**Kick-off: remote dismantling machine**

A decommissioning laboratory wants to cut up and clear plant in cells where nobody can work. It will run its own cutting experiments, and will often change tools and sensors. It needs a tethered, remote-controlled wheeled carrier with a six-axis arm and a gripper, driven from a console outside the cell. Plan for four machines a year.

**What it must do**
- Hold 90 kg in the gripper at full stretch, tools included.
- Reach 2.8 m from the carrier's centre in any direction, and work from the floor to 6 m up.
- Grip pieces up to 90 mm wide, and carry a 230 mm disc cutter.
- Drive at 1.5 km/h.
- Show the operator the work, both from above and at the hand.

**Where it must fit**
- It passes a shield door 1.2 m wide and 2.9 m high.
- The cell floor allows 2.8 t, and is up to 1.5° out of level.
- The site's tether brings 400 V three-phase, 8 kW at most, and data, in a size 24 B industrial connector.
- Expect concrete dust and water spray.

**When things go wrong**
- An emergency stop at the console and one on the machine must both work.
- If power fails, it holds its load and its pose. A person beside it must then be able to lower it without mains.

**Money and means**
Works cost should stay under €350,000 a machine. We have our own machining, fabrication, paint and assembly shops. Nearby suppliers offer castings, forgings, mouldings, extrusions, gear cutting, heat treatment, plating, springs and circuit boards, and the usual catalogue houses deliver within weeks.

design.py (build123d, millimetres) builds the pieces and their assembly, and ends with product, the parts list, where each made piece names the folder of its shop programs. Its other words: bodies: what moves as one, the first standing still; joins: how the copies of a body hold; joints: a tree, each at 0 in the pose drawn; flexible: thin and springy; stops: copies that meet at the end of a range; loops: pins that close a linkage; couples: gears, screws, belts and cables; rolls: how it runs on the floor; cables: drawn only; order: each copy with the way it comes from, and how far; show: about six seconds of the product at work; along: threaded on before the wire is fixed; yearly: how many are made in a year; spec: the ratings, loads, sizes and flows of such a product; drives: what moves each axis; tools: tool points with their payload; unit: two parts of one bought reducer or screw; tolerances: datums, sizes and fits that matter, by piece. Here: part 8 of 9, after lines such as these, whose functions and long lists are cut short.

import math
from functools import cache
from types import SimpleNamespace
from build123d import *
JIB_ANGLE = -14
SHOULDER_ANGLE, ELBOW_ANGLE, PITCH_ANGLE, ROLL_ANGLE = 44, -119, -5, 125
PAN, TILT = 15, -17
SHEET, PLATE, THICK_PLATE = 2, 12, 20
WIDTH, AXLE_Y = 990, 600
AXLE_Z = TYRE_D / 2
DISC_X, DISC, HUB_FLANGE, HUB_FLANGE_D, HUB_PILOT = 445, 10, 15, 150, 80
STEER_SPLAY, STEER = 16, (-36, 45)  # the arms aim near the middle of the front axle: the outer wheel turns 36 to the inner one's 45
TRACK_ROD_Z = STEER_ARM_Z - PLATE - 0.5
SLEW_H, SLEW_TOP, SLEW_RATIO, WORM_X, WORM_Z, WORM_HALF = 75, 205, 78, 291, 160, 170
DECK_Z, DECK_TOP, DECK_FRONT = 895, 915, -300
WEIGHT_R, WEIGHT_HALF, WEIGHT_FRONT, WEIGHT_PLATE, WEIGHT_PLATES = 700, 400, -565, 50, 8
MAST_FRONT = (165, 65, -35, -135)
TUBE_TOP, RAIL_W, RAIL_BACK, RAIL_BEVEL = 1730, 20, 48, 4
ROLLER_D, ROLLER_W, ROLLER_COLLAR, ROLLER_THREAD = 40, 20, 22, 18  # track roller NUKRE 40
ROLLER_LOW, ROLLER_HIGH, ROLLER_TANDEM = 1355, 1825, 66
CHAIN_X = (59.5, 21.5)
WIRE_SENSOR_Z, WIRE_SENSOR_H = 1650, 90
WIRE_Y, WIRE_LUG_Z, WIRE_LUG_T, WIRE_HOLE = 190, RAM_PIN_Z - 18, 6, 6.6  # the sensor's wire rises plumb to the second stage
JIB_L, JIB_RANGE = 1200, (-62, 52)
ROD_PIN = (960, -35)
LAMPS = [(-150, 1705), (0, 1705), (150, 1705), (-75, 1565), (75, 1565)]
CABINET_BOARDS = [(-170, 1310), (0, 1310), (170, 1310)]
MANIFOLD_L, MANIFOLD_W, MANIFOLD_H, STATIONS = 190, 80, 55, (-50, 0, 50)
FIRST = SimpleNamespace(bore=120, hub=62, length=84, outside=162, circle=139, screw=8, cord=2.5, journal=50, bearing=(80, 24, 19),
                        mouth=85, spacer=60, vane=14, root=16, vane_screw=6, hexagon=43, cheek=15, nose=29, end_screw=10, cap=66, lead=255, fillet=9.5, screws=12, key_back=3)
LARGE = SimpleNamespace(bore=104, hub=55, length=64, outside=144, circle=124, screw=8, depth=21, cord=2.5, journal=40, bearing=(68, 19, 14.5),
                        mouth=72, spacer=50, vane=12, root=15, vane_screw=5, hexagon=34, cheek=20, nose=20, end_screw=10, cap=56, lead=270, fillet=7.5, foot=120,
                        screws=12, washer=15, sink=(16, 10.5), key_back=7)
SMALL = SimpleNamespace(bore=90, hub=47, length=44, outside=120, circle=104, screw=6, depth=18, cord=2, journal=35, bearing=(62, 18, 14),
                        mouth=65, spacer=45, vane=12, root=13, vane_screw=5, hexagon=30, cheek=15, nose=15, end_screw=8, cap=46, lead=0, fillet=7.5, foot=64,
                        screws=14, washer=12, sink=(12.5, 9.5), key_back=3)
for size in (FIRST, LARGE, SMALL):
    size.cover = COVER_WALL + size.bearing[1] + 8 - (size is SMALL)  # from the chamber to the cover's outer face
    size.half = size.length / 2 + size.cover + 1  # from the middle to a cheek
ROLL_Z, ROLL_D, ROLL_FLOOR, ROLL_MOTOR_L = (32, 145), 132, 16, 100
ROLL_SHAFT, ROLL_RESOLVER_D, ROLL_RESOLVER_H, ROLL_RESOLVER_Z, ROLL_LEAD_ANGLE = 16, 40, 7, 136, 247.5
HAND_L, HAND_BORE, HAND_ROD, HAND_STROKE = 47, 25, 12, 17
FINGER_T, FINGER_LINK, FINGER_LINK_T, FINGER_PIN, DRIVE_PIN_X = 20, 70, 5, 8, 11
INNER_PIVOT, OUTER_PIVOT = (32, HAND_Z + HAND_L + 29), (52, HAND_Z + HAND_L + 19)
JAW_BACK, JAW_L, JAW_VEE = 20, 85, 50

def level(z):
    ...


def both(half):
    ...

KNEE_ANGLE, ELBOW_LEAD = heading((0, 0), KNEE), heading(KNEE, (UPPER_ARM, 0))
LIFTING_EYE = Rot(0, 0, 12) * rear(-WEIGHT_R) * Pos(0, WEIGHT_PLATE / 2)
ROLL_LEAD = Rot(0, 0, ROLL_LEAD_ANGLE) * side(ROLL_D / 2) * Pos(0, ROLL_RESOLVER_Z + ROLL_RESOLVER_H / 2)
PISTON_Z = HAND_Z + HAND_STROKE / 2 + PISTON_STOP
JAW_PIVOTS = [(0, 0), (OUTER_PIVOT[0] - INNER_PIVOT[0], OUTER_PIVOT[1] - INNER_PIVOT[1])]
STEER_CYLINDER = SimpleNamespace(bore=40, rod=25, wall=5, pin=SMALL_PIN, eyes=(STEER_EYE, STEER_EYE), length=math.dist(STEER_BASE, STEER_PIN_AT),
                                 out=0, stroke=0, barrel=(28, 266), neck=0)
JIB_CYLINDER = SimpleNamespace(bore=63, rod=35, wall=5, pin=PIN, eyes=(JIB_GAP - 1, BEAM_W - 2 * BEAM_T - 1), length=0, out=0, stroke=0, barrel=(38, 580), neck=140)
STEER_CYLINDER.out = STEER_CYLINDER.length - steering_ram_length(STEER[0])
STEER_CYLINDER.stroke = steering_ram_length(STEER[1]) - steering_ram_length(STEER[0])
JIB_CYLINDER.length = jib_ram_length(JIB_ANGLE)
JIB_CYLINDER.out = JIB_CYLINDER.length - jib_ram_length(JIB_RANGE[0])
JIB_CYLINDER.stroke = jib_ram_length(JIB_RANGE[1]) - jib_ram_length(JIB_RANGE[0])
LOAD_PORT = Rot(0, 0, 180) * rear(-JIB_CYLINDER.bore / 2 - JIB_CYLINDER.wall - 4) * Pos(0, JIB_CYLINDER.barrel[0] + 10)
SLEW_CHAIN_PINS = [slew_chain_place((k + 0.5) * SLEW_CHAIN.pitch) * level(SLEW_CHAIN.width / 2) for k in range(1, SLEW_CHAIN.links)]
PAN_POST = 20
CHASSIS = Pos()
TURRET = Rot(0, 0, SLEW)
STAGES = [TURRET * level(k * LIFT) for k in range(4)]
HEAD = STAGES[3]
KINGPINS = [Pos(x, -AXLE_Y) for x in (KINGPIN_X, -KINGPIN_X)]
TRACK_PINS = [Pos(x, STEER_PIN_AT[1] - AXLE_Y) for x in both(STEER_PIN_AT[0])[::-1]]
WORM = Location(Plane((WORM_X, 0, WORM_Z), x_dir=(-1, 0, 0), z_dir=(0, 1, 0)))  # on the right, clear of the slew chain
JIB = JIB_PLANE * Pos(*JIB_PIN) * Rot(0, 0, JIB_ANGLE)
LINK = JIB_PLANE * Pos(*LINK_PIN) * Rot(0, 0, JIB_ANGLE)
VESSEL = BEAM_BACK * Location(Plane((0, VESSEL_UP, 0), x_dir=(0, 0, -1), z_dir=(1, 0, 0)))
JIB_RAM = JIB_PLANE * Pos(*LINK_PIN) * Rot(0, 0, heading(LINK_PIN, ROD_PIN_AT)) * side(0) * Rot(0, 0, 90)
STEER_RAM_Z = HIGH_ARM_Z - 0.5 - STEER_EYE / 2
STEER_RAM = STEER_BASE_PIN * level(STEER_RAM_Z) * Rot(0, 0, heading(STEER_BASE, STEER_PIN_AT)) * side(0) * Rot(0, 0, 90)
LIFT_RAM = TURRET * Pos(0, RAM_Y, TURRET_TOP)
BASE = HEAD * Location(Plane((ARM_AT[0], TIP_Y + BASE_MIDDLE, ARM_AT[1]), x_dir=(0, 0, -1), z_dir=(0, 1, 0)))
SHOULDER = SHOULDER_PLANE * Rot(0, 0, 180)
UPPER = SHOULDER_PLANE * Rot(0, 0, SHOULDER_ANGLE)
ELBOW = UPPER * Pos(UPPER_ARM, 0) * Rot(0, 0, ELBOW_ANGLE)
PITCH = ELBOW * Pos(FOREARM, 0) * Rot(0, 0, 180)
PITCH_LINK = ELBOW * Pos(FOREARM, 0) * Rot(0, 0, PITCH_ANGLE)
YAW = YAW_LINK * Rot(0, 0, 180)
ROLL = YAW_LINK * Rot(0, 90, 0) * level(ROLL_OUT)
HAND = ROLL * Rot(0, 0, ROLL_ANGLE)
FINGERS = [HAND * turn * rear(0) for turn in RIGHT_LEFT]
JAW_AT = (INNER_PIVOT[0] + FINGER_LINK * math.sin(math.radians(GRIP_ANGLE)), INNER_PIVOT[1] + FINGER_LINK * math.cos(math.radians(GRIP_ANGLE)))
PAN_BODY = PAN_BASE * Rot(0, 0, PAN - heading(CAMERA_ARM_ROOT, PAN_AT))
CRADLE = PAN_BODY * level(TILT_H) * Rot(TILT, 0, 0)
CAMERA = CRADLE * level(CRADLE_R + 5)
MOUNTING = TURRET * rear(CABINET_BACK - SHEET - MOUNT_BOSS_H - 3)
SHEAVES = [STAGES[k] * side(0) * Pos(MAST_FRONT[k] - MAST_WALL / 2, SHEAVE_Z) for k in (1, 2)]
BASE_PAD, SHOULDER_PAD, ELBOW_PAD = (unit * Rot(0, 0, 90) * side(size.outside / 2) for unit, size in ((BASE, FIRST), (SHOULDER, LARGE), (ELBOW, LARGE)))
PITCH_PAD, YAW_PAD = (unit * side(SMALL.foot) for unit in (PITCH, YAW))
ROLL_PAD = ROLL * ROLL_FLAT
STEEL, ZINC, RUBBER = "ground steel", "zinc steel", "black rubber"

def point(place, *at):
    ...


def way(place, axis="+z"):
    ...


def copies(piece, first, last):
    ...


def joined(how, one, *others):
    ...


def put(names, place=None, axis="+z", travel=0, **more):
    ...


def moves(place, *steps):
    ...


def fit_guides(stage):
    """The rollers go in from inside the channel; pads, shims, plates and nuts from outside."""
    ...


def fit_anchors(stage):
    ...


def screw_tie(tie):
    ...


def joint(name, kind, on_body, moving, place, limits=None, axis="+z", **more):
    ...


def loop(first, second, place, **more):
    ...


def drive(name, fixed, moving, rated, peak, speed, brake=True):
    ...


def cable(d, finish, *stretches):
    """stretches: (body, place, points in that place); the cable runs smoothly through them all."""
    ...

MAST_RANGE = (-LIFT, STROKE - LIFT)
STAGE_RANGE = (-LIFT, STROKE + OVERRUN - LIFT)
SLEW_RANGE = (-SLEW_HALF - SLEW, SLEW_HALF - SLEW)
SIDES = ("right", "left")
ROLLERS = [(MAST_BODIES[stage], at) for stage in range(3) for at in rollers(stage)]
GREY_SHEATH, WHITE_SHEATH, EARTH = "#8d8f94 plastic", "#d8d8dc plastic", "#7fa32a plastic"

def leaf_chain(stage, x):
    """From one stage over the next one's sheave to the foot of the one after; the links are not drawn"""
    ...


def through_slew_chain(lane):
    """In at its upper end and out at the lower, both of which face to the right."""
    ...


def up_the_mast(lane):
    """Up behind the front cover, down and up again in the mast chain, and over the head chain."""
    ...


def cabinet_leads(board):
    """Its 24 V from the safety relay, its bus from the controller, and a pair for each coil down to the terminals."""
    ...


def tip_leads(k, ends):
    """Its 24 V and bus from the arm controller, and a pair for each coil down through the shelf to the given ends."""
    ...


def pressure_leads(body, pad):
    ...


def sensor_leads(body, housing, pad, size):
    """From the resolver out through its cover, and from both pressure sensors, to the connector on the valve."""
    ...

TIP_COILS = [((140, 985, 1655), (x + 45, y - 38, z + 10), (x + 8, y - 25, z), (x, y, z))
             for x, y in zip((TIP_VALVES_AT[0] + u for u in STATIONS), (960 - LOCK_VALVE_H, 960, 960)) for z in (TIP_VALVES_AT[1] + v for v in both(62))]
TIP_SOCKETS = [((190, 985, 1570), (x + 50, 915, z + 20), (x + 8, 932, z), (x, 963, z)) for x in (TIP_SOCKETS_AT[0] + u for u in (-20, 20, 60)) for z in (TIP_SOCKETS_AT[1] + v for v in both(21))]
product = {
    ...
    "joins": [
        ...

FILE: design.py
        *joined("press", "Outer finger link-3", *copies("Finger pin", 7, 8)),
        *joined("press", "Finger pin-5", "Inner finger link-4"),
        *joined("press", "Finger pin-6", "Inner finger link-4"),
        *joined("press", "Finger pin-7", "Outer finger link-4"),
        *joined("press", "Finger pin-8", "Outer finger link-4"),
    ],
    "joints": [  # the cabinet's door opens 110 degrees on its hinges; it is drawn latched and has no joint
        *[joint(f"front {s} wheel", "hinge", "chassis", f"front {s} wheel", Pos(x, AXLE_Y, AXLE_Z), axis="-x") for s, x in zip(SIDES, (DISC_X, -DISC_X))],
        joint("steering", "hinge", "chassis", "right knuckle", KINGPINS[0] * level(AXLE_Z), STEER),
        joint("left steering", "hinge", "chassis", "left knuckle", KINGPINS[1] * level(AXLE_Z)),
        joint("track rod", "hinge", "right knuckle", "track rod", TRACK_PINS[0] * level(TRACK_ROD_Z + PLATE / 2)),
        joint("steering barrel", "hinge", "chassis", "steering barrel", STEER_RAM, axis="+x"),
        joint("steering rod", "slide", "steering barrel", "steering rod", STEER_RAM * level(STEER_CYLINDER.barrel[1]), (-STEER_CYLINDER.out, STEER_CYLINDER.stroke - STEER_CYLINDER.out)),
        *[joint(f"rear {s} wheel", "hinge", f"{s} knuckle", f"rear {s} wheel", Pos(x, -AXLE_Y, AXLE_Z), axis="-x") for s, x in zip(SIDES, (DISC_X, -DISC_X))],
        joint("slew", "hinge", "chassis", "turret", level(SLEW_TOP), SLEW_RANGE),
        joint("slew worm", "hinge", "chassis", "slew worm", WORM),
        joint("mast", "slide", "turret", "second stage", LIFT_RAM * level(ROLLER_LOW), MAST_RANGE),
        joint("third stage", "slide", "second stage", "third stage", STAGES[1] * Pos(0, MAST_FRONT[2] - RAIL_BACK, ROLLER_LOW), STAGE_RANGE),
        joint("last stage", "slide", "third stage", "head", STAGES[2] * Pos(0, MAST_FRONT[3] - RAIL_BACK, ROLLER_LOW), STAGE_RANGE),
        *[joint(f"roller {k}", "hinge", body, f"roller {k}", at * level(ROLLER_W / 2)) for k, (body, at) in enumerate(ROLLERS, 1)],
        *[joint(f"{s} sheave {k + 1}", "hinge", stage, f"{s} sheave {k + 1}", SHEAVES[k] * level(x)) for k, stage in enumerate(("second stage", "third stage")) for s, x in zip(SIDES, (CHAIN_X[k], -CHAIN_X[k]))],
        joint("pan", "hinge", "head", "pan body", PAN_BODY * level(PAN_POST), (-170 - PAN, 170 - PAN)),
        joint("tilt", "hinge", "pan body", "camera", CRADLE, (-82 - TILT, 60 - TILT), "+x", after={"pan": 90}),  # over 38 degrees its tail must be panned clear of its arm
        joint("jib", "hinge", "head", "beam", JIB, [angle - JIB_ANGLE for angle in JIB_RANGE]),
        joint("tip", "hinge", "beam", "tip", JIB * Pos(JIB_L, 0)),
        *[joint(f"{s} link", "hinge", "head", f"{s} link", LINK * level(z)) for s, z in zip(SIDES, (65, -65))],
        joint("jib barrel", "hinge", "head", "jib barrel", LINK),
        joint("jib rod", "slide", "jib barrel", "jib rod", JIB_RAM * level(JIB_CYLINDER.barrel[1]), (-JIB_CYLINDER.out, JIB_CYLINDER.stroke - JIB_CYLINDER.out)),
        joint("arm base", "hinge", "tip", "yoke", BASE, both(135)),
        joint("shoulder", "hinge", "yoke", "upper arm", SHOULDER, (-62 - SHOULDER_ANGLE, 62 - SHOULDER_ANGLE)),
        joint("elbow", "hinge", "upper arm", "forearm", ELBOW, [round(ELBOW_LEAD) - ELBOW_ANGLE + angle for angle in both(135)]),
        joint("wrist pitch", "hinge", "forearm", "pitch link", PITCH, (-100 - PITCH_ANGLE, 100 - PITCH_ANGLE)),
        joint("wrist yaw", "hinge", "pitch link", "yaw link", YAW, both(100)),
        joint("wrist roll", "hinge", "yaw link", "hand", HAND * level(ROLL_Z[1]), both(170)),
        joint("grip", "slide", "hand", "piston", HAND * level(PISTON_Z), both(HAND_STROKE / 2)),
        *[joint(f"{s} {name} link", "hinge", "hand", f"{s} {name} link", FINGERS[k] * Pos(*pivot)) for k, s in enumerate(SIDES) for name, pivot in (("inner", INNER_PIVOT), ("outer", OUTER_PIVOT))],
        *[joint(f"{s} jaw", "hinge", f"{s} inner link", f"{s} jaw", FINGERS[k] * Pos(*JAW_AT)) for k, s in enumerate(SIDES)],
    ],
    "stops": [
        {"joint": "third stage", "at": STAGE_RANGE[1], "between": ["Anchor lug-5", "Middle tie-1"]},
        {"joint": "last stage", "at": STAGE_RANGE[1], "between": ["Anchor lug-7", "Short tie-1"]},
        *[{"joint": "slew", "at": angle, "between": ["Slew dog-1", "Slew stop-1"]} for angle in SLEW_RANGE],
        *[{"joint": "steering", "at": angle, "between": ["Steering rod-1", "Steering barrel-1"]} for angle in STEER],
    ],
    "loops": [
        loop("track rod", "left knuckle", TRACK_PINS[1] * level(TRACK_ROD_Z + PLATE / 2)),
        loop("steering rod", "right knuckle", TRACK_PINS[0] * level(STEER_RAM_Z)),
        *[loop(f"{s} link", "tip", LINK * Pos(JIB_L, 0, z)) for s, z in zip(SIDES, (65, -65))],
        loop("jib rod", "beam", JIB * Pos(*ROD_PIN)),
        *[loop(f"{s} outer link", f"{s} jaw", FINGERS[k] * Pos(*JAW_AT) * Pos(*JAW_PIVOTS[1])) for k, s in enumerate(SIDES)],
        *[loop(f"{s} inner link", "piston", FINGERS[k] * Pos(DRIVE_PIN_X, INNER_PIVOT[1]), type="slot", along=way(FINGERS[k], "+x")) for k, s in enumerate(SIDES)],
    ],
    "couples": [
        {"follows": "slew worm", "drive": "slew", "ratio": SLEW_RATIO, "between": ["Slew worm-1", "Slew ring-1"], "unit": True},
        {"follows": "third stage", "drive": "mast", "ratio": 1, "cable": True},
        {"follows": "last stage", "drive": "mast", "ratio": 1, "cable": True},
    ],
    "rolls": {"along": [0, 1, 0], "wheels": [["rear right wheel", "Tyre-1"], ["rear left wheel", "Tyre-2"], ["front right wheel", "Tyre-3"], ["front left wheel", "Tyre-4"]]},
    "drives": [  # only wheels and slew have brakes; on the cylinders and vanes a valve locks the oil, and the camera's worms lock themselves
        drive("front right wheel", "Wheel motor-1", "Wheel motor shaft-1", 700, 850, 140),
        drive("front left wheel", "Wheel motor-2", "Wheel motor shaft-2", 700, 850, 140),
        drive("steering", "Steering barrel-1", "Steering rod-1", 660, 1120, 15, brake=False),
        drive("slew", "Slew motor-1", "Slew motor shaft-1", 2000, 2700, 5),  # its relief holds the motor to 88 N m
        drive("mast", "Lift barrel-1", "Lift rod-1", 26400, 26400, 50),  # 63 bore at its relief's setting
        drive("jib", "Jib barrel-1", "Jib rod-1", 5900, 6800, 5),  # with the jib level, the peak at its relief's setting; lever and load both fall as it rises
        drive("arm base", "First housing-1", "First shaft-1", 2330, 2330, 35),
        drive("shoulder", "Shoulder housing-1", "Shoulder shaft-1", 2600, 2600, 35),
        drive("elbow", "Elbow housing-1", "Elbow shaft-1", 1300, 1300, 135),
        drive("wrist pitch", "Wrist housing-1", "Wrist shaft-1", 680, 680, 120),
        drive("wrist yaw", "Wrist housing-2", "Wrist shaft-2", 680, 680, 120),
        drive("wrist roll", "Roll motor-1", "Roll motor shaft-1", 135, 135, 240),
        drive("grip", "Hand cylinder-1", "Hand piston-1", 7900, 10300, 17),
        drive("pan", "Pan base-1", "Pan body-1", 20, 30, 20),
        drive("tilt", "Pan body-1", "Tilt cradle-1", 20, 30, 20),
    ],
    "tools": [{"on": "Hand cylinder-1", "at": point(HAND, 0, 0, JAW_AT[1] + JAW_VEE), "payload_kg": 90}],
    # Supply: 400 V three-phase, 25 A, by the tether to the inlet and the main switch. The cabinet's wall, door and mounting plate each have an earth lead.
    #   400 V, 16 A: motor breaker and two contactors in series -> pump motor, 7.5 kW, 14 A.
    #   24 V, 20 A: power supply behind a 6 A breaker -> 20 A breaker -> controller, video link, safety relay, valve boards, lamps, fans, beacon, camera (6 A) and arm controller (3 A).
    #   Oil, 210 bar, 15 l/min: tank -> pump -> filter -> pressure block -> turret manifold -> manifold beside the tank. From there one valve feeds the chassis
    #   manifold, and one the tip manifold, the vessel and the servo valves. The tank galleries join at the turret manifold; all that they return, and what the pressure
    #   block unloads, goes through the cooler into the tank. The hand pump feeds the pressure block. The vessel gives the arm its fast moves.
    #   The mast valve's A port lifts; its B port opens the lift cylinder's holding valve to lower, until the pressure switch there finds the chains unloaded.
    #   Port reliefs lie under the turret's valves. The rated load needs 74 bar in the lift cylinder, friction included; at 85 the mast pulls under 3.5 kN at the tool, and 3.7 kN would overturn the machine.
    #   The jib needs 29 to 81 bar from bottom to top, and its relief gives 90. So the carrier controller works the load out from the load sensor and the jib's angle,
    #   and stops lifting and reaching at 110 % of the rated load, or when the tilt switch opens. Each arm axis gives way at 230 bar, under its seals' 250.
    #   Hoses end at their ports; their fittings are not drawn
    # Stop circuit: the two contacts of the stop button, in series with those of the console's at the tether's far end, hold the safety relay. It drops both contactors,
    #   the dump valve and the two feed valves, which drain the vessel; the spring brakes, the holding valves and the lock valves of arm, roll and grip then close.
    # Drives, each by a six-channel valve board (1.1 A a coil, RS-485 from its controller, 24 V from the safety relay) unless a servo valve is named:
    #   mast, slew and jib: turret manifold, by the ground control box. Wheel motors with their brakes, and steering: chassis manifold, by the cable in the slew chain and the chassis box.
    #   the two feed valves and a spare: the manifold beside the tank, by the third board. The dump valve: by the safety relay, through the ground control box.
    #   gripper, cutter and a spare: tip manifold, by the boards in the tip box. Arm axes: servo valves (10 mA), by the arm controller and the forearm box.
    #   pan, tilt, camera and lamp: head box, by the cable in the mast chain.
    # Sensors: slew encoder (CAN) and tilt switch by the chassis cable, jib angle and load by the head box, draw-wire, lift pressure, tank and filter switches (carrier controller);
    #   resolvers and pressure sensors (arm controller, with each valve's cable).
    "cables": [
        # leaf chains
        *[leaf_chain(stage, x) for stage in (0, 1) for x in both(CHAIN_X[stage])],
        # the draw-wire sensor's wire
        cable(1, STEEL, ("turret", TURRET, *[(0, WIRE_Y, WIRE_SENSOR_Z + WIRE_SENSOR_H / 2 + z) for z in (0, 20)]), ("second stage", STAGES[1], (0, WIRE_Y, WIRE_LUG_Z))),

        # tether, its grip and its hanger
        cable(28, RUBBER,
              ("turret", TURRET, (0, -830, 1337), (0, -832, 1450), (8, -832, 1620), (22, -836, 1765), (36, -874, 1856), (42, -964, 1894), (32, -1054, 1856), (14, -1091, 1765), (0, -1090, 1670), (0, -1054, 1222), (0, -965, 720), (0, -945, 480), (0, -1030, 265), (0, -1240, 105), (0, -1520, 18), (0, -1800, 14))),
        cable(34, STEEL, ("turret", TURRET, (0, -1090, 1670), (0, -1080, 1460), (0, -1054, 1222))),
        cable(5, STEEL, ("turret", TURRET, (-35, -1073, 1983), (-38, -1040, 1900), (-20, -1068, 1780), (0, -1090, 1670))),
        cable(5, STEEL, ("turret", TURRET, (-35, -1073, 1983), (-30, -1115, 1900), (-12, -1112, 1780), (0, -1090, 1670))),
        # in the cabinet
        cable(10, RUBBER, ("turret", MOUNTING, (0, 1270, 230), (0, 1275, 185), (0, 1350, 120), (0, 1425, 135), (0, 1435, 185))),
        cable(10, RUBBER, ("turret", MOUNTING, (-11, 1435, 195), (-120, 1460, 170), (-293, 1605, 102), (-269, 1811, 71), (-234, 1802, 52), (-215, 1765, 40))),
        cable(8, RUBBER, ("turret", MOUNTING, (-220, 1675, 40), (-223, 1650, 36), (-186, 1616, 41), (-149, 1639, 42), (-155, 1680, 40))),
        cable(8, RUBBER, ("turret", MOUNTING, (-155, 1760, 40), (-170, 1832, 8), (-104, 1840, 21), (-100, 1760, 40))),
        cable(6, RUBBER, ("turret", MOUNTING, (-228, 1765, 25), (-205, 1835, 25), (-55, 1830, 30), (-30, 1762, 30))),
        cable(6, RUBBER, ("turret", MOUNTING, (-30, 1678, 30), (0, 1630, 35), (140, 1615, 40), (165, 1658, 40))),
        cable(6, GREY_SHEATH, ("turret", MOUNTING, (195, 1658, 40), (180, 1605, 20), (75, 1625, 15), (54, 1678, 25))),
        cable(8, GREY_SHEATH, ("turret", MOUNTING, (54, 1762, 30), (100, 1825, 20), (255, 1790, 20), (262, 1450, 20), (250, 1190, 20), (190, 1150, 15), (180, 1116, 15))),
        cable(6, GREY_SHEATH, ("turret", MOUNTING, (-200, 1116, 15), (-215, 1170, 20), (-258, 1300, 25), (-232, 1430, 35), (-215, 1480, 40))),
        cable(5, GREY_SHEATH, ("turret", MOUNTING, (-215, 1580, 60), (-190, 1615, 70), (-120, 1630, 60), (-108, 1680, 55))),
        cable(5, GREY_SHEATH, ("turret", MOUNTING, (-205, 1580, 80), (-195, 1615, 85), (-170, 1650, 72), (-165, 1680, 65))),
        cable(6, GREY_SHEATH, ("turret", MOUNTING, (-80, 1116, 15), (-85, 1200, 15), (-85, 1400, 20), (-80, 1475, 30))),
        cable(6, GREY_SHEATH, ("turret", MOUNTING, (80, 1116, 15), (85, 1200, 15), (90, 1400, 20), (130, 1440, 30), (140, 1475, 35))),
        cable(5, "blue plastic", ("turret", MOUNTING, (0, 1215, 230), (40, 1230, 160), (150, 1380, 90), (165, 1475, 55))),
        cable(5, "blue plastic", ("turret", MOUNTING, (135, 1585, 55), (110, 1615, 60), (30, 1612, 55), (10, 1585, 45))),
        cable(5, GREY_SHEATH, ("turret", MOUNTING, (-100, 1585, 45), (-95, 1620, 100), (-40, 1640, 150), (0, 1690, 160), (0, 1705, 190))),
        *[cable(5, GREY_SHEATH, ("turret", MOUNTING, (x, z, 190), (x, z, 160), (x / 2, 1635, 120), (-60 + x / 10, 1620, 70), (-60 + x / 10, 1585, 45))) for x, z in LAMPS if x],
        *[lead for board in CABINET_BOARDS for lead in cabinet_leads(board)],
        cable(5, GREY_SHEATH, ("turret", MOUNTING, (150, 1658, 25), (120, 1612, 22), (35, 1622, 18), (12, 1678, 20))),
        cable(5, GREY_SHEATH, ("turret", MOUNTING, (12, 1762, 30), (50, 1830, 50), (280, 1820, 110), (365, 1775, 140))),
        # earths: from the inlet, the door and the mounting plate to the bar on the wall
        cable(6, EARTH, ("turret", MOUNTING, (-10, 1200, 230), (-60, 1210, 170), (-280, 1300, 120), (-366, 1370, 70))),
        cable(4, EARTH, ("turret", MOUNTING, (-320, 1260, 200), (-310, 1250, 170), (-290, 1300, 150), (-330, 1360, 140), (-366, 1370, 135))),
        cable(4, EARTH, ("turret", MOUNTING, (-290, 1440, 5), (-295, 1435, 30), (-330, 1395, 45), (-366, 1370, 40))),
        # turret: pump motor, stop button, fan, tank, filter, valves and draw-wire sensor
        cable(12, RUBBER,
              ("turret", TURRET, (-100, -545, 1680), (-64, -609, 1593), (300, -600, 1450), (345, -590, 1080), (340, -500, 1008), (340, -445, 1008), (332, -385, 1000), (298, -300, 990), (276, -243, 950), (273, -233, 902))),
        cable(6, GREY_SHEATH, ("turret", TURRET, (200, -510, 1064), (239, -539, 1029), (312, -542, 1004), (328, -492, 996), (328, -452, 996), (322, -385, 975), (325, -300, 935), (333, -275, 890), (335, -249, 880))),
        cable(6, GREY_SHEATH,
              ("turret", TURRET, (180, -510, 1064), (220, -545, 1025), (325, -550, 1005), (352, -492, 998), (352, -452, 998), (374, -415, 1060), (375, -390, 1230), (375, -385, 1307))),
        cable(6, GREY_SHEATH,
              ("turret", TURRET, (160, -510, 1064), (200, -555, 1010), (316, -550, 985), (340, -492, 986), (340, -452, 988), (290, -420, 1054), (266, -364, 1035), (250, -375, 1000))),
        cable(14, RUBBER,
              ("turret", TURRET, (-180, -510, 1064), (-214, -557, 1016), (-303, -544, 998), (-335, -495, 993), (-335, -450, 993), (-301, -391, 955), (-285, -386, 889), (-288, -416, 850), (-313, -450, 830))),
        *[cable(6, GREY_SHEATH, ("turret", TURRET, (-330, -388, 760 + u / 2), (-330, -300, 790 + u / 2), (-328, -110 - u - 25, 780), (-327, -110 - u, 745), (-327, -110 - u, 726))) for u in STATIONS],
        *[cable(6, GREY_SHEATH, ("turret", TURRET, (-340, -388, 675 + u / 4), (-335, -330, 640 + u / 4), (-332, -110 - u - 45, 525), (-327, -110 - u - 4, 548), (-327, -110 - u, 574))) for u in STATIONS],
        cable(6, GREY_SHEATH, ("turret", TURRET, (-313, -420, 760), (-210, -324, 577), (-191, -51, 473), (-185, 171, 376), (1, 220, 380), (199, 199, 398), (283, 110, 350), (246, 62, 335))),
        cable(6, GREY_SHEATH,
              ("turret", TURRET, (-313, -420, 700), (-247, -365, 609), (-203, -101, 499), (-182, 10, 425), (-178, 149, 416), (-120, 215, 412), (20, 228, 412), (58, 228, 490), (26, 224, 996), (10, 225, 1500), (0, 215, 1605))),
        *[cable(6, GREY_SHEATH, ("turret", TURRET, (-373, -362 + v, 1270 + u), (-398, -362 + v, 1290 + u), (-392 + u / 5, -350 + v / 2, 1430), (-345 + u / 5, -350 + v / 2, 1500), (-321, -350 + v / 2, 1530 + u / 3))) for u in STATIONS for v in both(62)],
        cable(12, GREY_SHEATH,
              ("turret", TURRET, (-321, -380, 1600), (-361, -395, 1615), (-415, -439, 1562), (-392, -454, 1426), (-380, -432, 1179), (-339, -397, 1055), (-346, -450, 1008), (-346, -495, 1008), (-291, -546, 1021), (-200, -510, 1064))),
        # power pack hoses
        cable(19, RUBBER, ("turret", TURRET, (210, -405, 915), (212, -385, 888), (212, -285, 872), (212, -190, 876), (238, -90, 880), (282, -38, 835), (288, -30, 779))),
        cable(16, RUBBER, ("turret", TURRET, (288, -30, 694), (290, -55, 610), (295, -250, 560), (288, -425, 585))),
        cable(16, RUBBER, ("turret", TURRET, (333, -470, 585), (390, -430, 570), (365, -248, 490), (288, -86, 440), (225, -12, 415), (198, 0, 358))),
        cable(16, "#cfc9a8 rubber",
              ("turret", TURRET, (320, -307, 1330), (374, -213, 1170), (411, -299, 986), (426, -346, 831), (418, -243, 653), (439, -22, 707), (427, 133, 864), (397, 11, 1006), (351, -120, 859), (368, -74, 804), (385, 43, 791), (293, 128, 735), (197, 74, 510), (208, 15, 358))),
        cable(16, RUBBER, ("turret", TURRET, (198, 0, 312), (233, 40, 265), (225, 190, 268), (6, 244, 271), (-210, 176, 294), (-219, -24, 441), (-221, -6, 486), (-192, -15, 636))),
        cable(16, RUBBER, ("turret", TURRET, (-192, -205, 636), (-209, -269, 660), (-237, -345, 836), (-272, -402, 906), (-265, -366, 1054), (-264, -348, 1175))),
        cable(10, RUBBER, ("turret", TURRET, (295, -377, 1140), (254, -303, 1113), (235, -265, 1016), (192, -190, 925), (186, -90, 807), (190, -55, 602), (194, -23, 417), (198, -18, 358))),
        cable(16, RUBBER, ("turret", TURRET, (-264, -376, 1365), (-262, -400, 1425), (-300, -442, 1520), (-300, -448, 1680), (-215, -450, 1712), (-1, -451, 1668), (216, -448, 1703), (281, -447, 1680), (305, -447, 1623))),
        cable(12, RUBBER, ("turret", TURRET, (-264, -376, 1175), (-278, -418, 1046), (-296, -404, 904), (-246, -309, 759), (-199, -240, 685), (-192, -205, 664))),
        cable(12, RUBBER, ("turret", TURRET, (-210, -60, 610), (-196, -45, 534), (-225, 60, 400), (-203, 200, 300), (-60, 225, 300), (-2, 190, 300), (0, 148, 300))),
        cable(8, RUBBER, ("turret", TURRET, (-210, -60, 690), (-222, -48, 741), (-262, -25, 737), (-285, -16, 661), (-282, -14, 501), (-262, 72, 397), (-183, 203, 302), (-59, 216, 274), (-8, 182, 278), (0, 148, 275))),
        # through the slew chain: pressure, return, slew motor and the chassis cable
        cable(16, RUBBER,
              ("turret", TURRET, (-282, -322, 1270), (-270, -262, 1235), (-250, -240, 1080), (-255, -250, 800), (-262, -235, 570), (-252, -109, 450), (-261, 55, 389), (-215, 190, 345), (-68, 251, 337), (82, 212, 343), (145, 284, 394)),
              *through_slew_chain(0), ("chassis", CHASSIS, (170, 385, 166), (195, 477, 277), (183, 565, 337), (150, 600, 330), (95, 601, 318))),
        cable(16, RUBBER, ("turret", TURRET, (-192, -15, 664), (-232, 1, 571), (-241, -8, 524), (-240, 101, 388), (-174, 205, 326), (-40, 230, 320), (96, 223, 339), (157, 295, 392)), *through_slew_chain(1),
              ("chassis", CHASSIS, (186, 395, 160), (226, 488, 270), (240, 579, 336), (176, 645, 331), (95, 629, 318))),
        cable(10, RUBBER, ("turret", TURRET, (-210, -110, 610), (-231, -96, 520), (-267, 3, 393), (-228, 185, 365), (-90, 268, 355), (90, 255, 365), (160, 320, 400)), *through_slew_chain(2),
              ("chassis", CHASSIS, (165, 344, 164), (233, 286, 250), (279, 265, 240), (291, 260, 201))),
        cable(10, RUBBER, ("turret", TURRET, (-210, -110, 690), (-250, -70, 790), (-318, -8, 700), (-301, 7, 410), (-235, 200, 352), (-80, 282, 345), (110, 262, 355), (175, 330, 398)), *through_slew_chain(3),
              ("chassis", CHASSIS, (175, 364, 165), (238, 320, 255), (283, 296, 243), (291, 290, 201))),
        cable(10, GREY_SHEATH, ("turret", TURRET, (-350, -388, 680), (-340, -299, 622), (-280, -102, 445), (-245, 165, 335), (-90, 290, 330), (125, 268, 345), (190, 338, 396)), *through_slew_chain(4),
              ("chassis", CHASSIS, (150, 425, 146), (150, 480, 143), (95, 500, 139), (35, 500, 138))),
        # chassis: a pair for each coil, the encoder, the beacon, the tilt switch, and the hoses; all stay under the turret's filter and tow bar
        *[cable(6, GREY_SHEATH, ("chassis", CHASSIS, (u, 539, 412), (u, 512, 402), (0.8 * u, 499, 330), (0.4 * u, 500, 151))) for u in STATIONS],
        *[cable(6, GREY_SHEATH, ("chassis", CHASSIS, (u, 691, 412), (u - 14, 724 + u / 6, 408), (u / 6 - 108, 715 + u / 6, 370), (u / 6 - 114, 620, 312), (u / 6 - 114, 535, 308), (u / 6 - 95, 503, 270), (u / 5 - 55, 500, 151))) for u in STATIONS],
        cable(6, GREY_SHEATH, ("chassis", CHASSIS, (20, 525, 135), (60, 548, 128), (193, 462, 129), (331, 342, 125), (361, -3, 125), (359, -218, 129), (316, -255, 144), (291, -215, 160))),
        cable(6, GREY_SHEATH, ("chassis", CHASSIS, (0, 525, 135), (50, 562, 125), (211, 476, 123), (325, 339, 127), (375, -1, 121), (372, -200, 130), (387, -255, 140))),
        cable(6, GREY_SHEATH, ("chassis", CHASSIS, (-20, 525, 135), (40, 574, 122), (205, 470, 134), (330, 341, 136), (367, 0, 131), (362, -215, 138), (290, -283, 132), (150, -425, 128), (0, -500, 135), (-130, -525, 270), (-150, -580, 303))),
        cable(12, ZINC, ("chassis", CHASSIS, (-50, 575, 336), (-62, 510, 345), (-135, 505, 385), (-188, 570, 345), (-190, 590, 262))),
        cable(12, ZINC, ("chassis", CHASSIS, (-50, 655, 336), (-74, 712, 345), (-158, 705, 400), (-199, 624, 332), (-195, 612, 261))),
        cable(12, ZINC, ("chassis", CHASSIS, (50, 575, 336), (62, 510, 345), (135, 505, 385), (188, 570, 375), (190, 590, 262))),
        cable(12, ZINC, ("chassis", CHASSIS, (50, 655, 336), (74, 712, 345), (158, 705, 400), (199, 624, 350), (195, 612, 261))),
        cable(10, RUBBER, ("chassis", CHASSIS, (0, 575, 336), (25, 505, 315), (240, 470, 200), (362, 300, 150), (372, -150, 145), (300, -290, 150), (130, -440, 153), (50, -569, 321), (-75, -680, 335)),
              ("steering barrel", STEER_RAM, (25, 0, 70))),
        cable(10, RUBBER,
              ("chassis", CHASSIS, (0, 655, 336), (30, 750, 330), (250, 750, 340), (290, 520, 330), (375, 280, 165), (385, -150, 158), (315, -300, 160), (190, -440, 160), (130, -570, 330), (85, -690, 335)),
              ("steering barrel", STEER_RAM, (25, 0, 230))),
        # up the mast: pressure, return, the jib cylinder's pair and the head cable; they pass under the tow arm, since the mast chain's bend comes down to it
        cable(16, RUBBER,
              ("turret", TURRET, (-282, -322, 1220), (-264, -272, 1183), (-239, -263, 1040), (-234, -264, 791), (-236, -222, 582), (-221, -156, 478), (-185, 10, 389), (-197, 146, 432), (-99, 253, 422), (-86, 254, 425)),
              *up_the_mast(0), ("head", HEAD, (-190, -325, 1690), (-125, -398, 1742), (-60, -423, 1788), (-45, -425, 1835), (-45, -425, 1889))),
        cable(16, RUBBER, ("turret", TURRET, (-192, -36, 690), (-213, -30, 758), (-274, -28, 792), (-356, -28, 735), (-285, -6, 549), (-258, -2, 465), (-177, 194, 408), (-117, 273, 405)), *up_the_mast(1),
              ("head", HEAD, (-165, -325, 1680), (-110, -402, 1715), (-35, -428, 1758), (0, -425, 1830), (0, -425, 1889))),
        cable(10, RUBBER, ("turret", TURRET, (-210, -160, 610), (-225, -167, 533), (-189, -20, 424), (-216, 165, 385), (-139, 237, 374), (-102, 266, 420)), *up_the_mast(2),
              ("head", HEAD, (-140, -335, 1675), (-60, -400, 1702), (20, -423, 1755), (45, -425, 1830), (45, -425, 1889))),
        cable(10, RUBBER, ("turret", TURRET, (-210, -160, 690), (-240, -230, 724), (-278, -227, 534), (-298, -78, 539), (-267, 142, 406), (-203, 223, 434), (-116, 281, 428)), *up_the_mast(3),
              ("head", HEAD, (-115, -345, 1668), (-10, -400, 1695), (65, -423, 1755), (90, -425, 1830), (90, -425, 1889))),
        cable(14, GREY_SHEATH,
              ("turret", TURRET, (-160, -510, 1064), (-203, -582, 1030), (-343, -590, 1302), (-328, -589, 1793), (-340, -495, 1840), (-340, -450, 1842), (-334, -390, 1892), (-332, -310, 1922), (-345, -195, 1905), (-335, -185, 1750), (-335, -185, 1450), (-334, -140, 1200), (-330, -90, 900), (-332, -37, 728), (-319, -23, 540), (-290, 43, 423), (-228, 186, 401), (-173, 233, 410), (-112, 267, 436)),
              *up_the_mast(4), ("head", HEAD, (-160, -315, 1705), (-215, -425, 1770), (-228, -435, 1850), (-228, -435, 1904))),
        # the tied bundle beside the mast: brakes, stop circuit and sensors
        cable(40, GREY_SHEATH, ("turret", TURRET, (-340, -458, 1845), (-334, -390, 1892), (-332, -310, 1922), (-332, -225, 1925))),
        cable(12, GREY_SHEATH,
              ("turret", TURRET, (-332, -225, 1925), (-350, -192, 1907), (-345, -167, 1765), (-340, -168, 1647), (-387, -194, 1522), (-325, -115, 1460), (-292, -93, 1435), (-282, -68, 1416), (-267, -84, 1133), (-255, -53, 827), (-270, -16, 619), (-251, -10, 449), (-210, 105, 359), (-160, 210, 355), (-63, 218, 350), (-7, 184, 330), (0, 148, 325))),
        cable(12, RUBBER,
              ("turret", TURRET, (-332, -225, 1925), (-345, -205, 1890), (-335, -203, 1779), (-334, -205, 1462), (-348, -247, 1158), (-334, -267, 950), (-342, -336, 847), (-350, -388, 840))),
        cable(12, RUBBER,
              ("turret", TURRET, (-332, -225, 1925), (-331, -226, 1880), (-326, -256, 1790), (-306, -262, 1599), (-296, -262, 1392), (-290, -238, 1252), (-279, -315, 1036), (-276, -398, 918), (-286, -460, 854), (-313, -490, 800))),
        cable(32, WHITE_SHEATH, ("turret", TURRET, (-358, -165, 1600), (-358, -140, 1500), (-325, -100, 1452))),
        # head and camera
        cable(10, GREY_SHEATH, ("head", HEAD, (-190, -435, 1904), (-188, -436, 1860), (-148, -440, 1822), (-108, -438, 1865), (-103, -400, 1932), (-101, -255, 1940), (-33, -163, 1942), (-15, -153, 1996), (-20, -200, 2030))),
        cable(10, WHITE_SHEATH, ("camera", CAMERA, (18, -262, 28), (18, -310, 20)),
              ("head", HEAD, (-209, -384, 2184), (-192, -379, 2052), (-306, -451, 1898), (-342, -359, 1886), (-329, -271, 1993), (-274, -219, 2071), (-185, -204, 2065), (-150, -204, 2065), (-88, -220, 2045))),
        cable(6, GREY_SHEATH, ("pan body", PAN_BODY, (-45, -76, 60), (-59, -101, 47)),
              ("head", HEAD, (-386, -154, 1988), (-355, -202, 1962), (-323, -212, 2036), (-268, -193, 2077), (-185, -193, 2060), (-150, -193, 2060), (-88, -208, 2035))),
        cable(5, RUBBER, ("camera", CAMERA, (0, 197, 222), (25, 165, 200), (76, 100, 100), (74, -150, 40), (55, -285, 25), (-2, -295, 28), (-18, -262, 28))),
        # along the jib: vessel, pressure, return, the cylinder's pair, the arm cable and the tilt sensor; the pair crosses the lower link above its highest place
        cable(16, RUBBER, ("head", HEAD, (-45, -383, 1915), (6, -325, 1939), (160, -309, 1941), (245, -210, 1935)),
              ("beam", JIB, (150, -20, -62), (500, 20, -60), (800, 60, -60), (1050, 30, -90)), ("tip", HEAD, (200, 900, 1660), (130, 1020, 1580), (75, 1069, 1571))),
        cable(16, RUBBER, ("head", HEAD, (0, -383, 1915), (49, -347, 1930), (167, -334, 1930), (242, -255, 1906)),
              ("beam", JIB, (141, -42, -60), (498, -7, -64), (799, 37, -61), (1040, 5, -90)), ("tip", HEAD, (180, 890, 1690), (130, 1020, 1615), (75, 1069, 1599))),
        cable(12, ZINC, ("beam", VESSEL, (0, 0, 700), (0, 0, 760)), ("beam", JIB, (860, 170, -5), (960, 150, -60), (1085, 87, -125)),
              ("tip", HEAD, (144, 920, 1656), (106, 981, 1485), (57, 1043, 1497), (54, 1069, 1545))),
        cable(10, RUBBER, ("head", HEAD, (45, -383, 1915), (91, -359, 1932), (213, -361, 1940), (227, -418, 1839), (228, -345, 1729)),
              ("jib barrel", JIB_RAM, (-115, -25, 100), (-110, -31, 168), (-75, -33, 195), (-21, -30, 195))),
        cable(10, RUBBER, ("head", HEAD, (90, -383, 1915), (113, -358, 1943), (244, -346, 1921), (256, -428, 1836), (241, -350, 1732)),
              ("jib barrel", JIB_RAM, (-101, 0, 100), (-94, -20, 420), (-85, -27, 505), (-24.5, -27, 530))),
        cable(14, GREY_SHEATH, ("head", HEAD, (48, -250, 2020), (76, -189, 2059), (34, -129, 2049), (-21, -135, 1978), (0, -165, 1922), (220, -131, 1923)),
              ("beam", JIB, (200, 9, -78), (521, 46, -76), (831, 87, -73), (1042, 42, -122)),
              ("tip", HEAD, (187, 981, 1627), (200, 1043, 1668), (206, 1066, 1728), (236, 1107, 1801), (276, 1130, 1810))),
        cable(4, GREY_SHEATH, ("jib barrel", JIB_RAM * LOAD_PORT, (0, 0, 19), (0, 0, 40)),
              ("head", HEAD, (265, -280, 1595), (205, -230, 1650), (180, -150, 1880), (120, -152, 1950), (40, -158, 1952), (2, -168, 1975), (-6, -176, 2018), (-8, -200, 2045))),
        cable(5, GREY_SHEATH, ("beam", JIB, (404, 25, -44), (292, 56, -121), (143, 28, -62)),
              ("head", HEAD, (229, -170, 1946), (58, -146, 1944), (-39, -138, 1972), (-38, -164, 2018), (-45, -200, 2030))),
        # tip: valve boards and sockets
        *tip_leads(0, TIP_COILS),
        *tip_leads(1, TIP_SOCKETS),
        # arm: pressure and return from valve to valve
        cable(10, RUBBER, ("tip", HEAD, (-115, 1069, 1571), (-170, 1050, 1530), (-183, 1010, 1400), (-135, 1002, 1331), (7, 1006, 1304), (115, 1128, 1317), (96, 1237, 1385)),
              ("tip", BASE_PAD, (-37, 58, 12), (8, 15, 14))),
        cable(10, RUBBER, ("tip", HEAD, (-115, 1069, 1599), (-200, 1040, 1560), (-215, 1080, 1400), (-80, 1160, 1295), (45, 1245, 1370)), ("tip", BASE_PAD, (-25, 60, 35), (-8, 15, 14))),
        cable(10, RUBBER, ("tip", BASE_PAD, (8, -15, 14), (0, -55, 25)), ("tip", HEAD, (60, 1150, 1380), (90, 1303, 1325)), ("yoke", SHOULDER_PAD, (12, -70, 25), (12, -15, 14))),
        cable(10, RUBBER, ("tip", BASE_PAD, (-8, -15, 14), (-18, -58, 35)), ("tip", HEAD, (30, 1160, 1370), (90, 1350, 1280)), ("yoke", SHOULDER_PAD, (0, -70, 35), (0, -15, 14))),
        cable(10, RUBBER, ("yoke", SHOULDER_PAD, (0, 15, 14), (4, 70, 25)), ("yoke", SHOULDER, (31, 34, 132), (-16, -119, 142)),
              ("upper arm", UPPER, (130, 184, 6), (366, 201, 32), (600, 126, 30), (777, 77, 39)), ("forearm", ELBOW_PAD, (81, 149, -15), (-30, 71, 58), (8, 15, 14))),
        cable(10, RUBBER, ("yoke", SHOULDER_PAD, (-12, 15, 14), (-12, 75, 35)), ("yoke", SHOULDER, (0, 60, 145), (-95, -172, 180)),
              ("upper arm", UPPER, (204, 211, 51), (357, 216, -17), (649, 118, -28), (791, 90, 37)), ("forearm", ELBOW_PAD, (23, 91, 72), (-8, 15, 14))),
        cable(10, RUBBER, ("forearm", ELBOW_PAD, (8, -15, 14), (3, -53, 22)), ("forearm", ELBOW, (183, 104, -86), (249, 84, -96), (296, 56, -104), (341, 5, -45), (342, 7, -15))),
        cable(10, RUBBER, ("forearm", ELBOW_PAD, (-8, -15, 14), (-28, -35, 24)), ("forearm", ELBOW, (150, 110, 32), (208, 106, 91), (274, 70, 106), (330, 12, 97), (337, -8, 46), (342, 7, 15))),
        cable(8, RUBBER, ("forearm", ELBOW, (342, -5, 15), (345, -5, 57), (378, -52, 84), (405, -125, 28)), ("pitch link", PITCH_LINK, (68, -125, 16), (99, -50, 20), (102, -15, 20))),
        cable(8, RUBBER, ("forearm", ELBOW, (342, -5, -15), (340, -6, -55), (392, -126, -72)), ("pitch link", PITCH_LINK, (64, -138, -30), (99, -50, -20), (102, -15, -20))),
        cable(8, RUBBER, ("pitch link", PITCH_LINK, (102, 15, 20), (100, 65, 30), (160, 150, 62)), ("yaw link", ROLL_PAD, (-78, -100, 58), (-12, -48, 17), (-8, -15, 14))),
        cable(8, RUBBER, ("pitch link", PITCH_LINK, (102, 15, -20), (105, 60, -30), (165, 122, 20)), ("yaw link", ROLL_PAD, (-60, -125, 48), (5, -52, 18), (6, -15, 14))),
        # arm: valve, resolver and pressure signals
        *sensor_leads("tip", BASE, BASE_PAD, FIRST),
        *sensor_leads("yoke", SHOULDER, SHOULDER_PAD, LARGE),
        *sensor_leads("forearm", ELBOW, ELBOW_PAD, LARGE),
        *sensor_leads("forearm", PITCH, PITCH_PAD, SMALL),
        *sensor_leads("pitch link", YAW, YAW_PAD, SMALL),
        *pressure_leads("yaw link", ROLL_PAD),
        cable(2.5, RUBBER, ("yaw link", ROLL * ROLL_LEAD, (0, 0, (ROLL_RESOLVER_D - ROLL_D) / 2), (0, 0, -10), (0, 0, 2)),
              ("yaw link", ROLL, (-45, -66, 128), (-70, -15, 110), (-58, 48, 104), (-22, 84, 100)), ("yaw link", ROLL_PAD, (0, -14, 32))),
        cable(6, RUBBER, ("tip", HEAD, (276, 1200, 1760), (230, 1212, 1750), (205, 1215, 1695), (150, 1214, 1616), (47, 1202, 1563)), ("tip", BASE_PAD, (0, 0, 60), (0, 0, 37))),
        cable(6, RUBBER, ("tip", HEAD, (276, 1215, 1780), (209, 1218, 1748), (198, 1223, 1691), (125, 1240, 1655), (15, 1280, 1585), (-15, 1345, 1420), (85, 1440, 1330)),
              ("yoke", SHOULDER_PAD, (0, -20, 75), (0, 0, 37))),
        cable(8, RUBBER, ("tip", HEAD, (276, 1228, 1740), (235, 1222, 1733), (213, 1215, 1695), (216, 1255, 1656)),
              ("tip", HEAD, (255, 1285, 1645), (345, 1283, 1612), (384, 1335, 1600), (345, 1385, 1618), (225, 1380, 1660)),  # slack for the folded arm
              ("upper arm", UPPER, (60, 140, -30), (360, 200, -25), (607, 135, -26), (779, 90, -18)), ("forearm", ELBOW, (29, 191, -7), (110, 147, 1), (160, 100, 0))),
        cable(6, RUBBER, ("forearm", ELBOW, (160, 95, 18), (110, 125, 20), (40, 150, 10)), ("forearm", ELBOW_PAD, (0, 0, 37))),
        cable(6, RUBBER, ("forearm", ELBOW, (270, 95, 15), (300, 102, 16), (329, 90, 10), (334, 60, 2), (326, 36, 4), (323, 13, 4))),
        cable(6, RUBBER, ("forearm", ELBOW, (270, 100, 0), (350, 180, 0), (469, 265, -9)), ("pitch link", PITCH_LINK, (152, 233, -33), (63, 217, -84), (58, 161, -99))),
        cable(6, RUBBER, ("forearm", ELBOW, (270, 85, -15), (350, 152, -24)), ("pitch link", PITCH_LINK, (32, 182, -16), (68, 70, -2), (84, 14, 0))),
        cable(6, RUBBER, ("forearm", ELBOW, (270, 108, 22), (392, 154, 88)), ("pitch link", PITCH_LINK, (84, 147, 78), (184, 159, 70)),
              ("yaw link", ROLL_PAD, (-70, -80, 70), (-12, -12, 64), (0, 0, 37))),
        # hand and tool: the gripper's pair, the cutter's lead, which hangs free, and its pair
        cable(6, RUBBER, ("tip", HEAD, (-70, 1051, 1545), (-80, 1050, 1505), (-140, 1050, 1480)),
              ("tip", HEAD, (-195, 1062, 1462), (-232, 1010, 1425), (-228, 975, 1330), (-215, 1070, 1275), (-190, 1265, 1280), (-160, 1330, 1350), (-140, 1215, 1410), (-120, 1175, 1480)),  # slack for the stretched arm
              ("tip", HEAD, (60, 1400, 1640)), ("upper arm", UPPER, (360, -10, -110)),
              ("forearm", ELBOW, (250, -230, -60), (470, -220, -40)), ("pitch link", PITCH_LINK, (200, -130, -20)), ("hand", HAND, (90, 0, 170), (42, 0, 183))),
        cable(6, RUBBER, ("tip", HEAD, (-70, 1051, 1625), (-88, 1050, 1665), (-160, 1062, 1655)),
              ("tip", HEAD, (-240, 1055, 1590), (-252, 1065, 1420), (-245, 1140, 1340), (-235, 1240, 1400), (-180, 1215, 1535), (-120, 1215, 1635)),  # slack for the stretched arm
              ("tip", HEAD, (70, 1400, 1660)), ("upper arm", UPPER, (360, 0, -105)),
              ("forearm", ELBOW, (251, -216, -51), (470, -195, 15)), ("pitch link", PITCH_LINK, (190, -107, 74)),
              ("hand", HAND, (75, 110, 20), (-35, 105, 70), (-98, 30, 125), (-68, -2, 178), (-42, 0, 204.5))),
        cable(8, RUBBER, ("tip", HEAD, (-50, 963, 1431), (-55, 915, 1420)),
              ("tip", HEAD, (-70, 890, 1350), (10, 890, 1280), (170, 890, 1285), (225, 890, 1400), (160, 880, 1540), (-90, 890, 1500)),  # slack for the stretched arm
              ("tip", HEAD, (-185, 965, 1540), (-190, 1080, 1635), (-106, 1194, 1591), (86, 1507, 1483), (213, 1801, 1385)),
              ("hand", HAND, (178, -50, 12), (206, -69, 218), (142, -83, 225))),
        cable(10, RUBBER, ("tip", HEAD, (30, 1051, 1545), (114, 1034, 1467), (172, 1035, 1364), (209, 1003, 1305), (385, 1030, 1280), (430, 1230, 1300), (345, 1415, 1554)),
              ("upper arm", UPPER, (337, 9, 112), (597, -111, 112)), ("forearm", ELBOW, (300, -100, 70)), ("pitch link", PITCH_LINK, (100, -110, 80)),
              ("hand", HAND, (150, -85, 120), (125, -83, 205))),
        cable(10, RUBBER, ("tip", HEAD, (30, 1051, 1625), (162, 928, 1606), (172, 942, 1317), (350, 1130, 1290), (372, 1402, 1550)), ("upper arm", UPPER, (341, -3, 111), (598, -125, 114)),
              ("forearm", ELBOW, (303, -118, 75)), ("pitch link", PITCH_LINK, (96, -119, 94)), ("hand", HAND, (124, -103, 115), (95, -83, 205))),
    ],
    "order": [
        put(["Floor plate-1"]),
        put([*copies("Side rail", 1, 2)], CHASSIS, "+z", 70),
        put([*copies("Lashing lug", 1, 4)], CHASSIS, "+z", 60),
        put([*copies("Motor plate", 1, 2)], CHASSIS, "+z", 200),
        put(["Front wall-1"], CHASSIS, "+z", 180),
        put(["Motor roof-1"], CHASSIS, "+z", 20),
        put(["Lower axle plate-1"], CHASSIS, "+z", 30),
        put([*copies("Axle web", 1, 2)], CHASSIS, "+z", 140),
        *[put([name], CHASSIS, "-y", 40) for name in copies("Steering lug", 1, 2)],
        put(["Slew stop-1"], CHASSIS, "+z", 30),
        put(["Upper axle plate-1"], CHASSIS, "+z", 30),
        {"group": "right knuckle", "steps": [
                put(["Knuckle-1"]),
                put(["Spindle-1"], CHASSIS, "+x", 30),
                *[put([name], CHASSIS, "-y", 40) for name in copies("Steering arm", 1, 3)],
                put(["Bush-1"], CHASSIS, "+z", 40),
                put(["Bush-2"], CHASSIS, "-z", 40),
                put(["Thrust washer-1"], CHASSIS, "+z", 10),
            ]},
        put(["@right knuckle"], CHASSIS, "+x", 120),
        put(["Kingpin-1"], CHASSIS, "+z", 180),
        put(["Pin cap-1"], CHASSIS, "-z", 20),
        put(["Screw M8x20-1"], CHASSIS, "-z", 40),
        {"group": "left knuckle", "steps": [
                put(["Knuckle-2"]),
                put(["Spindle-2"], CHASSIS, "-x", 30),
                *[put([name], CHASSIS, "-y", 40) for name in copies("Steering arm", 4, 5)],
                put(["Bush-3"], CHASSIS, "+z", 40),
                put(["Bush-4"], CHASSIS, "-z", 40),
                put(["Thrust washer-2"], CHASSIS, "+z", 10),
            ]},
        put(["@left knuckle"], CHASSIS, "-x", 120),
        put(["Kingpin-2"], CHASSIS, "+z", 180),
        put(["Pin cap-2"], CHASSIS, "-z", 20),
        put(["Screw M8x20-2"], CHASSIS, "-z", 40),
        put(["Steering barrel-1", "Steering rod-1"], CHASSIS, "-y", 120),
        {"group": "track rod", "steps": [put(["Track rod-1"]), put(copies("Track rod bush", 1, 2), CHASSIS, "+z", 20)]},
        put(["@track rod"], CHASSIS, "-y", 80),
        put(["Steering base pin-1", "Steering pin-1", "Track pin-1"], CHASSIS, "+z", 110),
        put(copies("Screw M6x16", 1, 3), CHASSIS, "+z", 30),
        put(["Tilt switch-1"], CHASSIS, "+z", 30),
        put(copies("Screw M5x12", 1, 2), CHASSIS, "+z", 40),
        {"group": "rear right wheel hub", "steps": [
                put(["Idle hub-1"]),
                put(["Large bearing cup-1", "Large bearing cone-1"], CHASSIS, "-x", 30),
                put(["Large grease seal-1"], CHASSIS, "-x", 20),
            ]},
        put(["@rear right wheel hub"], CHASSIS, "+x", 130),
        put(["Small bearing cup-1", "Small bearing cone-1"], CHASSIS, "+x", 30),
        put(["Washer M20-1"], CHASSIS, "+x", 40),
        put(["Lock nut M20-1"], CHASSIS, "+x", 30),
        put(["Grease cap-1"], CHASSIS, "+x", 50),
        {"group": "rear right wheel", "steps": [
                put(["Wheel rim-1"]),
                put(["Wheel disc-1"], CHASSIS, "+x", 70),
                put(["Tyre band-1", "Tyre-1"], CHASSIS, "+x", 140),
            ]},
        put(["@rear right wheel"], CHASSIS, "+x", 160),
        put([*copies("Bolt M12x25", 1, 5)], CHASSIS, "+x", 40),
        {"group": "rear left wheel hub", "steps": [
                put(["Idle hub-2"]),
                put(["Large bearing cup-2", "Large bearing cone-2"], CHASSIS, "+x", 30),
                put(["Large grease seal-2"], CHASSIS, "+x", 20),
            ]},
        put(["@rear left wheel hub"], CHASSIS, "-x", 130),
        put(["Small bearing cup-2", "Small bearing cone-2"], CHASSIS, "-x", 30),
        put(["Washer M20-2"], CHASSIS, "-x", 40),
        put(["Lock nut M20-2"], CHASSIS, "-x", 30),
        put(["Grease cap-2"], CHASSIS, "-x", 50),
        {"group": "rear left wheel", "steps": [
                put(["Wheel rim-2"]),
                put(["Wheel disc-2"], CHASSIS, "-x", 70),
                put(["Tyre band-2", "Tyre-2"], CHASSIS, "-x", 140),
            ]},
        put(["@rear left wheel"], CHASSIS, "-x", 160),
        put([*copies("Bolt M12x25", 6, 10)], CHASSIS, "-x", 40),
        put(["Wheel motor-1", "Wheel motor shaft-1"], CHASSIS, "+x", 280),
        put([*copies("Screw M12x35", 1, 4)], CHASSIS, "+x", 60),
        put(["Drive hub-1"], CHASSIS, "+x", 100),
        put(["Washer M20-3"], CHASSIS, "+x", 40),
        put(["Lock nut M20-3"], CHASSIS, "+x", 30),
        {"group": "front right wheel", "steps": [
                put(["Wheel rim-3"]),
                put(["Wheel disc-3"], CHASSIS, "+x", 70),
                put(["Tyre band-3", "Tyre-3"], CHASSIS, "+x", 140),
            ]},
        put(["@front right wheel"], CHASSIS, "+x", 160),
        put([*copies("Bolt M12x25", 11, 15)], CHASSIS, "+x", 40),
        put(["Wheel motor-2", "Wheel motor shaft-2"], CHASSIS, "-x", 280),
        put([*copies("Screw M12x35", 5, 8)], CHASSIS, "-x", 60),
        put(["Drive hub-2"], CHASSIS, "-x", 100),
        put(["Washer M20-4"], CHASSIS, "-x", 40),
        put(["Lock nut M20-4"], CHASSIS, "-x", 30),
        {"group": "front left wheel", "steps": [
                put(["Wheel rim-4"]),
                put(["Wheel disc-4"], CHASSIS, "-x", 70),
                put(["Tyre band-4", "Tyre-4"], CHASSIS, "-x", 140),
            ]},
        put(["@front left wheel"], CHASSIS, "-x", 160),
        put([*copies("Bolt M12x25", 16, 20)], CHASSIS, "-x", 40),
        {"group": "slew drive", "steps": [
                put(["Slew housing-1", "Slew ring-1", "Slew worm-1"]),
                put(["Slew motor-1", "Slew motor shaft-1"], WORM, "+z", 60),
                put([*copies("Screw M10x25", 1, 2)], WORM, "+z", 50),
                put(["Slew encoder-1", "Slew encoder shaft-1"], WORM, "-z", 60),
                put([*copies("Screw M5x16", 1, 2)], WORM, "-z", 30),
            ]},
        put(["@slew drive"], CHASSIS, "+z", 250),
        put([*copies("Screw M16x90", 1, 16)], CHASSIS, "+z", 120),
        put(["Chassis box-1"], CHASSIS, "+z", 250),
        put([*copies("Screw M5x12", 3, 4)], CHASSIS, "+z", 30),
        {"group": "chassis valves", "steps": [
                put(["Manifold-1"]),
                put(["Port plug-1", "Port plug-3"], CHASSIS, "-x", 15),
                put(["Port plug-2"], CHASSIS, "-y", 15),
                put(["Port plug-4"], CHASSIS, "+y", 15),
            ]},
        put(["@chassis valves"], CHASSIS, "+z", 70),
        put([*copies("Screw M8x55", 1, 2)], CHASSIS, "+z", 70),
        put([*copies("Valve", 1, 3)], CHASSIS, "+z", 80),
        put([*copies("Screw M5x50", 1, 12)], CHASSIS, "+z", 70),
        put([*copies("Large grommet", 1, 2)], CHASSIS, "+z", 30),
        put(["Beacon-1"], CHASSIS, "+z", 30),
        {"group": "slew chain", "steps": [
                put(["Slew chain-1"]),
                *[put([f"Chain pin-{k}"], pin, "+z", 10) for k, pin in enumerate(SLEW_CHAIN_PINS, 1)],
            ]},
        put(["@slew chain"], CHASSIS, "+z", 350),
        put([*copies("Screw M6x35", 1, 2)], CHASSIS, "+z", 50),
        {"group": "turret", "steps": [
                put(["Turret plate-1"]),
                put(["Fixed mast-1"], CHASSIS, "+z", 60),
                put(copies("Fixed closer", 1, 2), TURRET, "-y", 220),
                put(["Slew dog-1"], CHASSIS, "+z", 30),
                put([*copies("Anchor lug", 1, 2)], TURRET, "-y", 80),
                put(["Right cheek-1"], TURRET, "+x", 30),
                put(["Left cheek-1"], TURRET, "-x", 30),
                put(["Motor shelf-1"], TURRET, "+x", 50),
                put(["Deck-1"], CHASSIS, "+z", 30),
                put(["Equipment plate-1"], CHASSIS, "+z", 30),
                put(["Tray post-1"], CHASSIS, "+z", 30),
                put([*copies("Guide bar", 1, 2)], TURRET, "-x", 30),
                put(["Tow arm-1"], TURRET, "-x", 50),
                put(["Tow bar-1"], TURRET, "+y", 30),
                *fit_guides(0),
                *fit_anchors(0),
                put(["Lift barrel-1", "Lift rod-1"], CHASSIS, "+z", 1700),
                put(["Lock nut M20-5"], CHASSIS, "-z", 30),
                put(["Long tie-1"], TURRET, "-y", 140),
                *screw_tie(0),
                put(["Slew chain end-1"], CHASSIS, "-z", 20),
                put([*copies("Screw M6x25", 1, 2)], CHASSIS, "+z", 40),
            ]},
        put(["@turret"], CHASSIS, "+z", 400),
        put([*copies("Screw M16x55", 1, 14)], CHASSIS, "+z", 40),
        put([*copies("Screw M16x55", 15, 16)], path=moves(TURRET, ("+z", 65), ("-x", 90))),
        put(["Pump motor-1"], TURRET, "+x", 260),
        put([*copies("Screw M10x40", 1, 4)], CHASSIS, "-z", 60),
        put([*copies("Lock nut M10", 1, 4)], path=moves(TURRET, ("+z", 18), ("+y", 15))),
        put(["Weight plate-1"], TURRET, "-y", 300),
        put(["Eye weight plate-1"], TURRET, "-y", 300),
        put(["Weight plate-2"], TURRET, "-y", 300),
        put(["Notched weight plate-1"], TURRET, "-y", 300),
        put(["Weight plate-3"], TURRET, "-y", 300),
        put(["Weight plate-4"], TURRET, "-y", 300),
        put(["Weight plate-5"], TURRET, "-y", 300),
        put(["Weight plate-6"], TURRET, "-y", 300),
        put([*copies("Weight stud", 1, 3)], CHASSIS, "+z", 460),
        put([*copies("Washer M20", 5, 7)], CHASSIS, "-z", 40),
        put([*copies("Lock nut M20", 6, 8)], CHASSIS, "-z", 30),
        put(["Lifting eye-1"], TURRET * level(DECK_Z - 2 * WEIGHT_PLATE) * LIFTING_EYE, "+z", 100),
        {"group": "stages", "steps": [
                put(["Second stage-1"]),
                put(copies("Second closer", 1, 2), TURRET, "-y", 220),
                put(["Guide rail-1"], TURRET, "+x", 30),
                put(["Guide rail-2"], TURRET, "-x", 30),
                put([*copies("Anchor lug", 3, 4)], TURRET, "-y", 80),
                put(["Ram plate-1"], TURRET, "+y", 30),
                put([*copies("Ram lug", 1, 2)], CHASSIS, "+z", 130),
                put(["Wire lug-1"], TURRET, "+y", 20),
                *fit_guides(1),
                *fit_anchors(1),
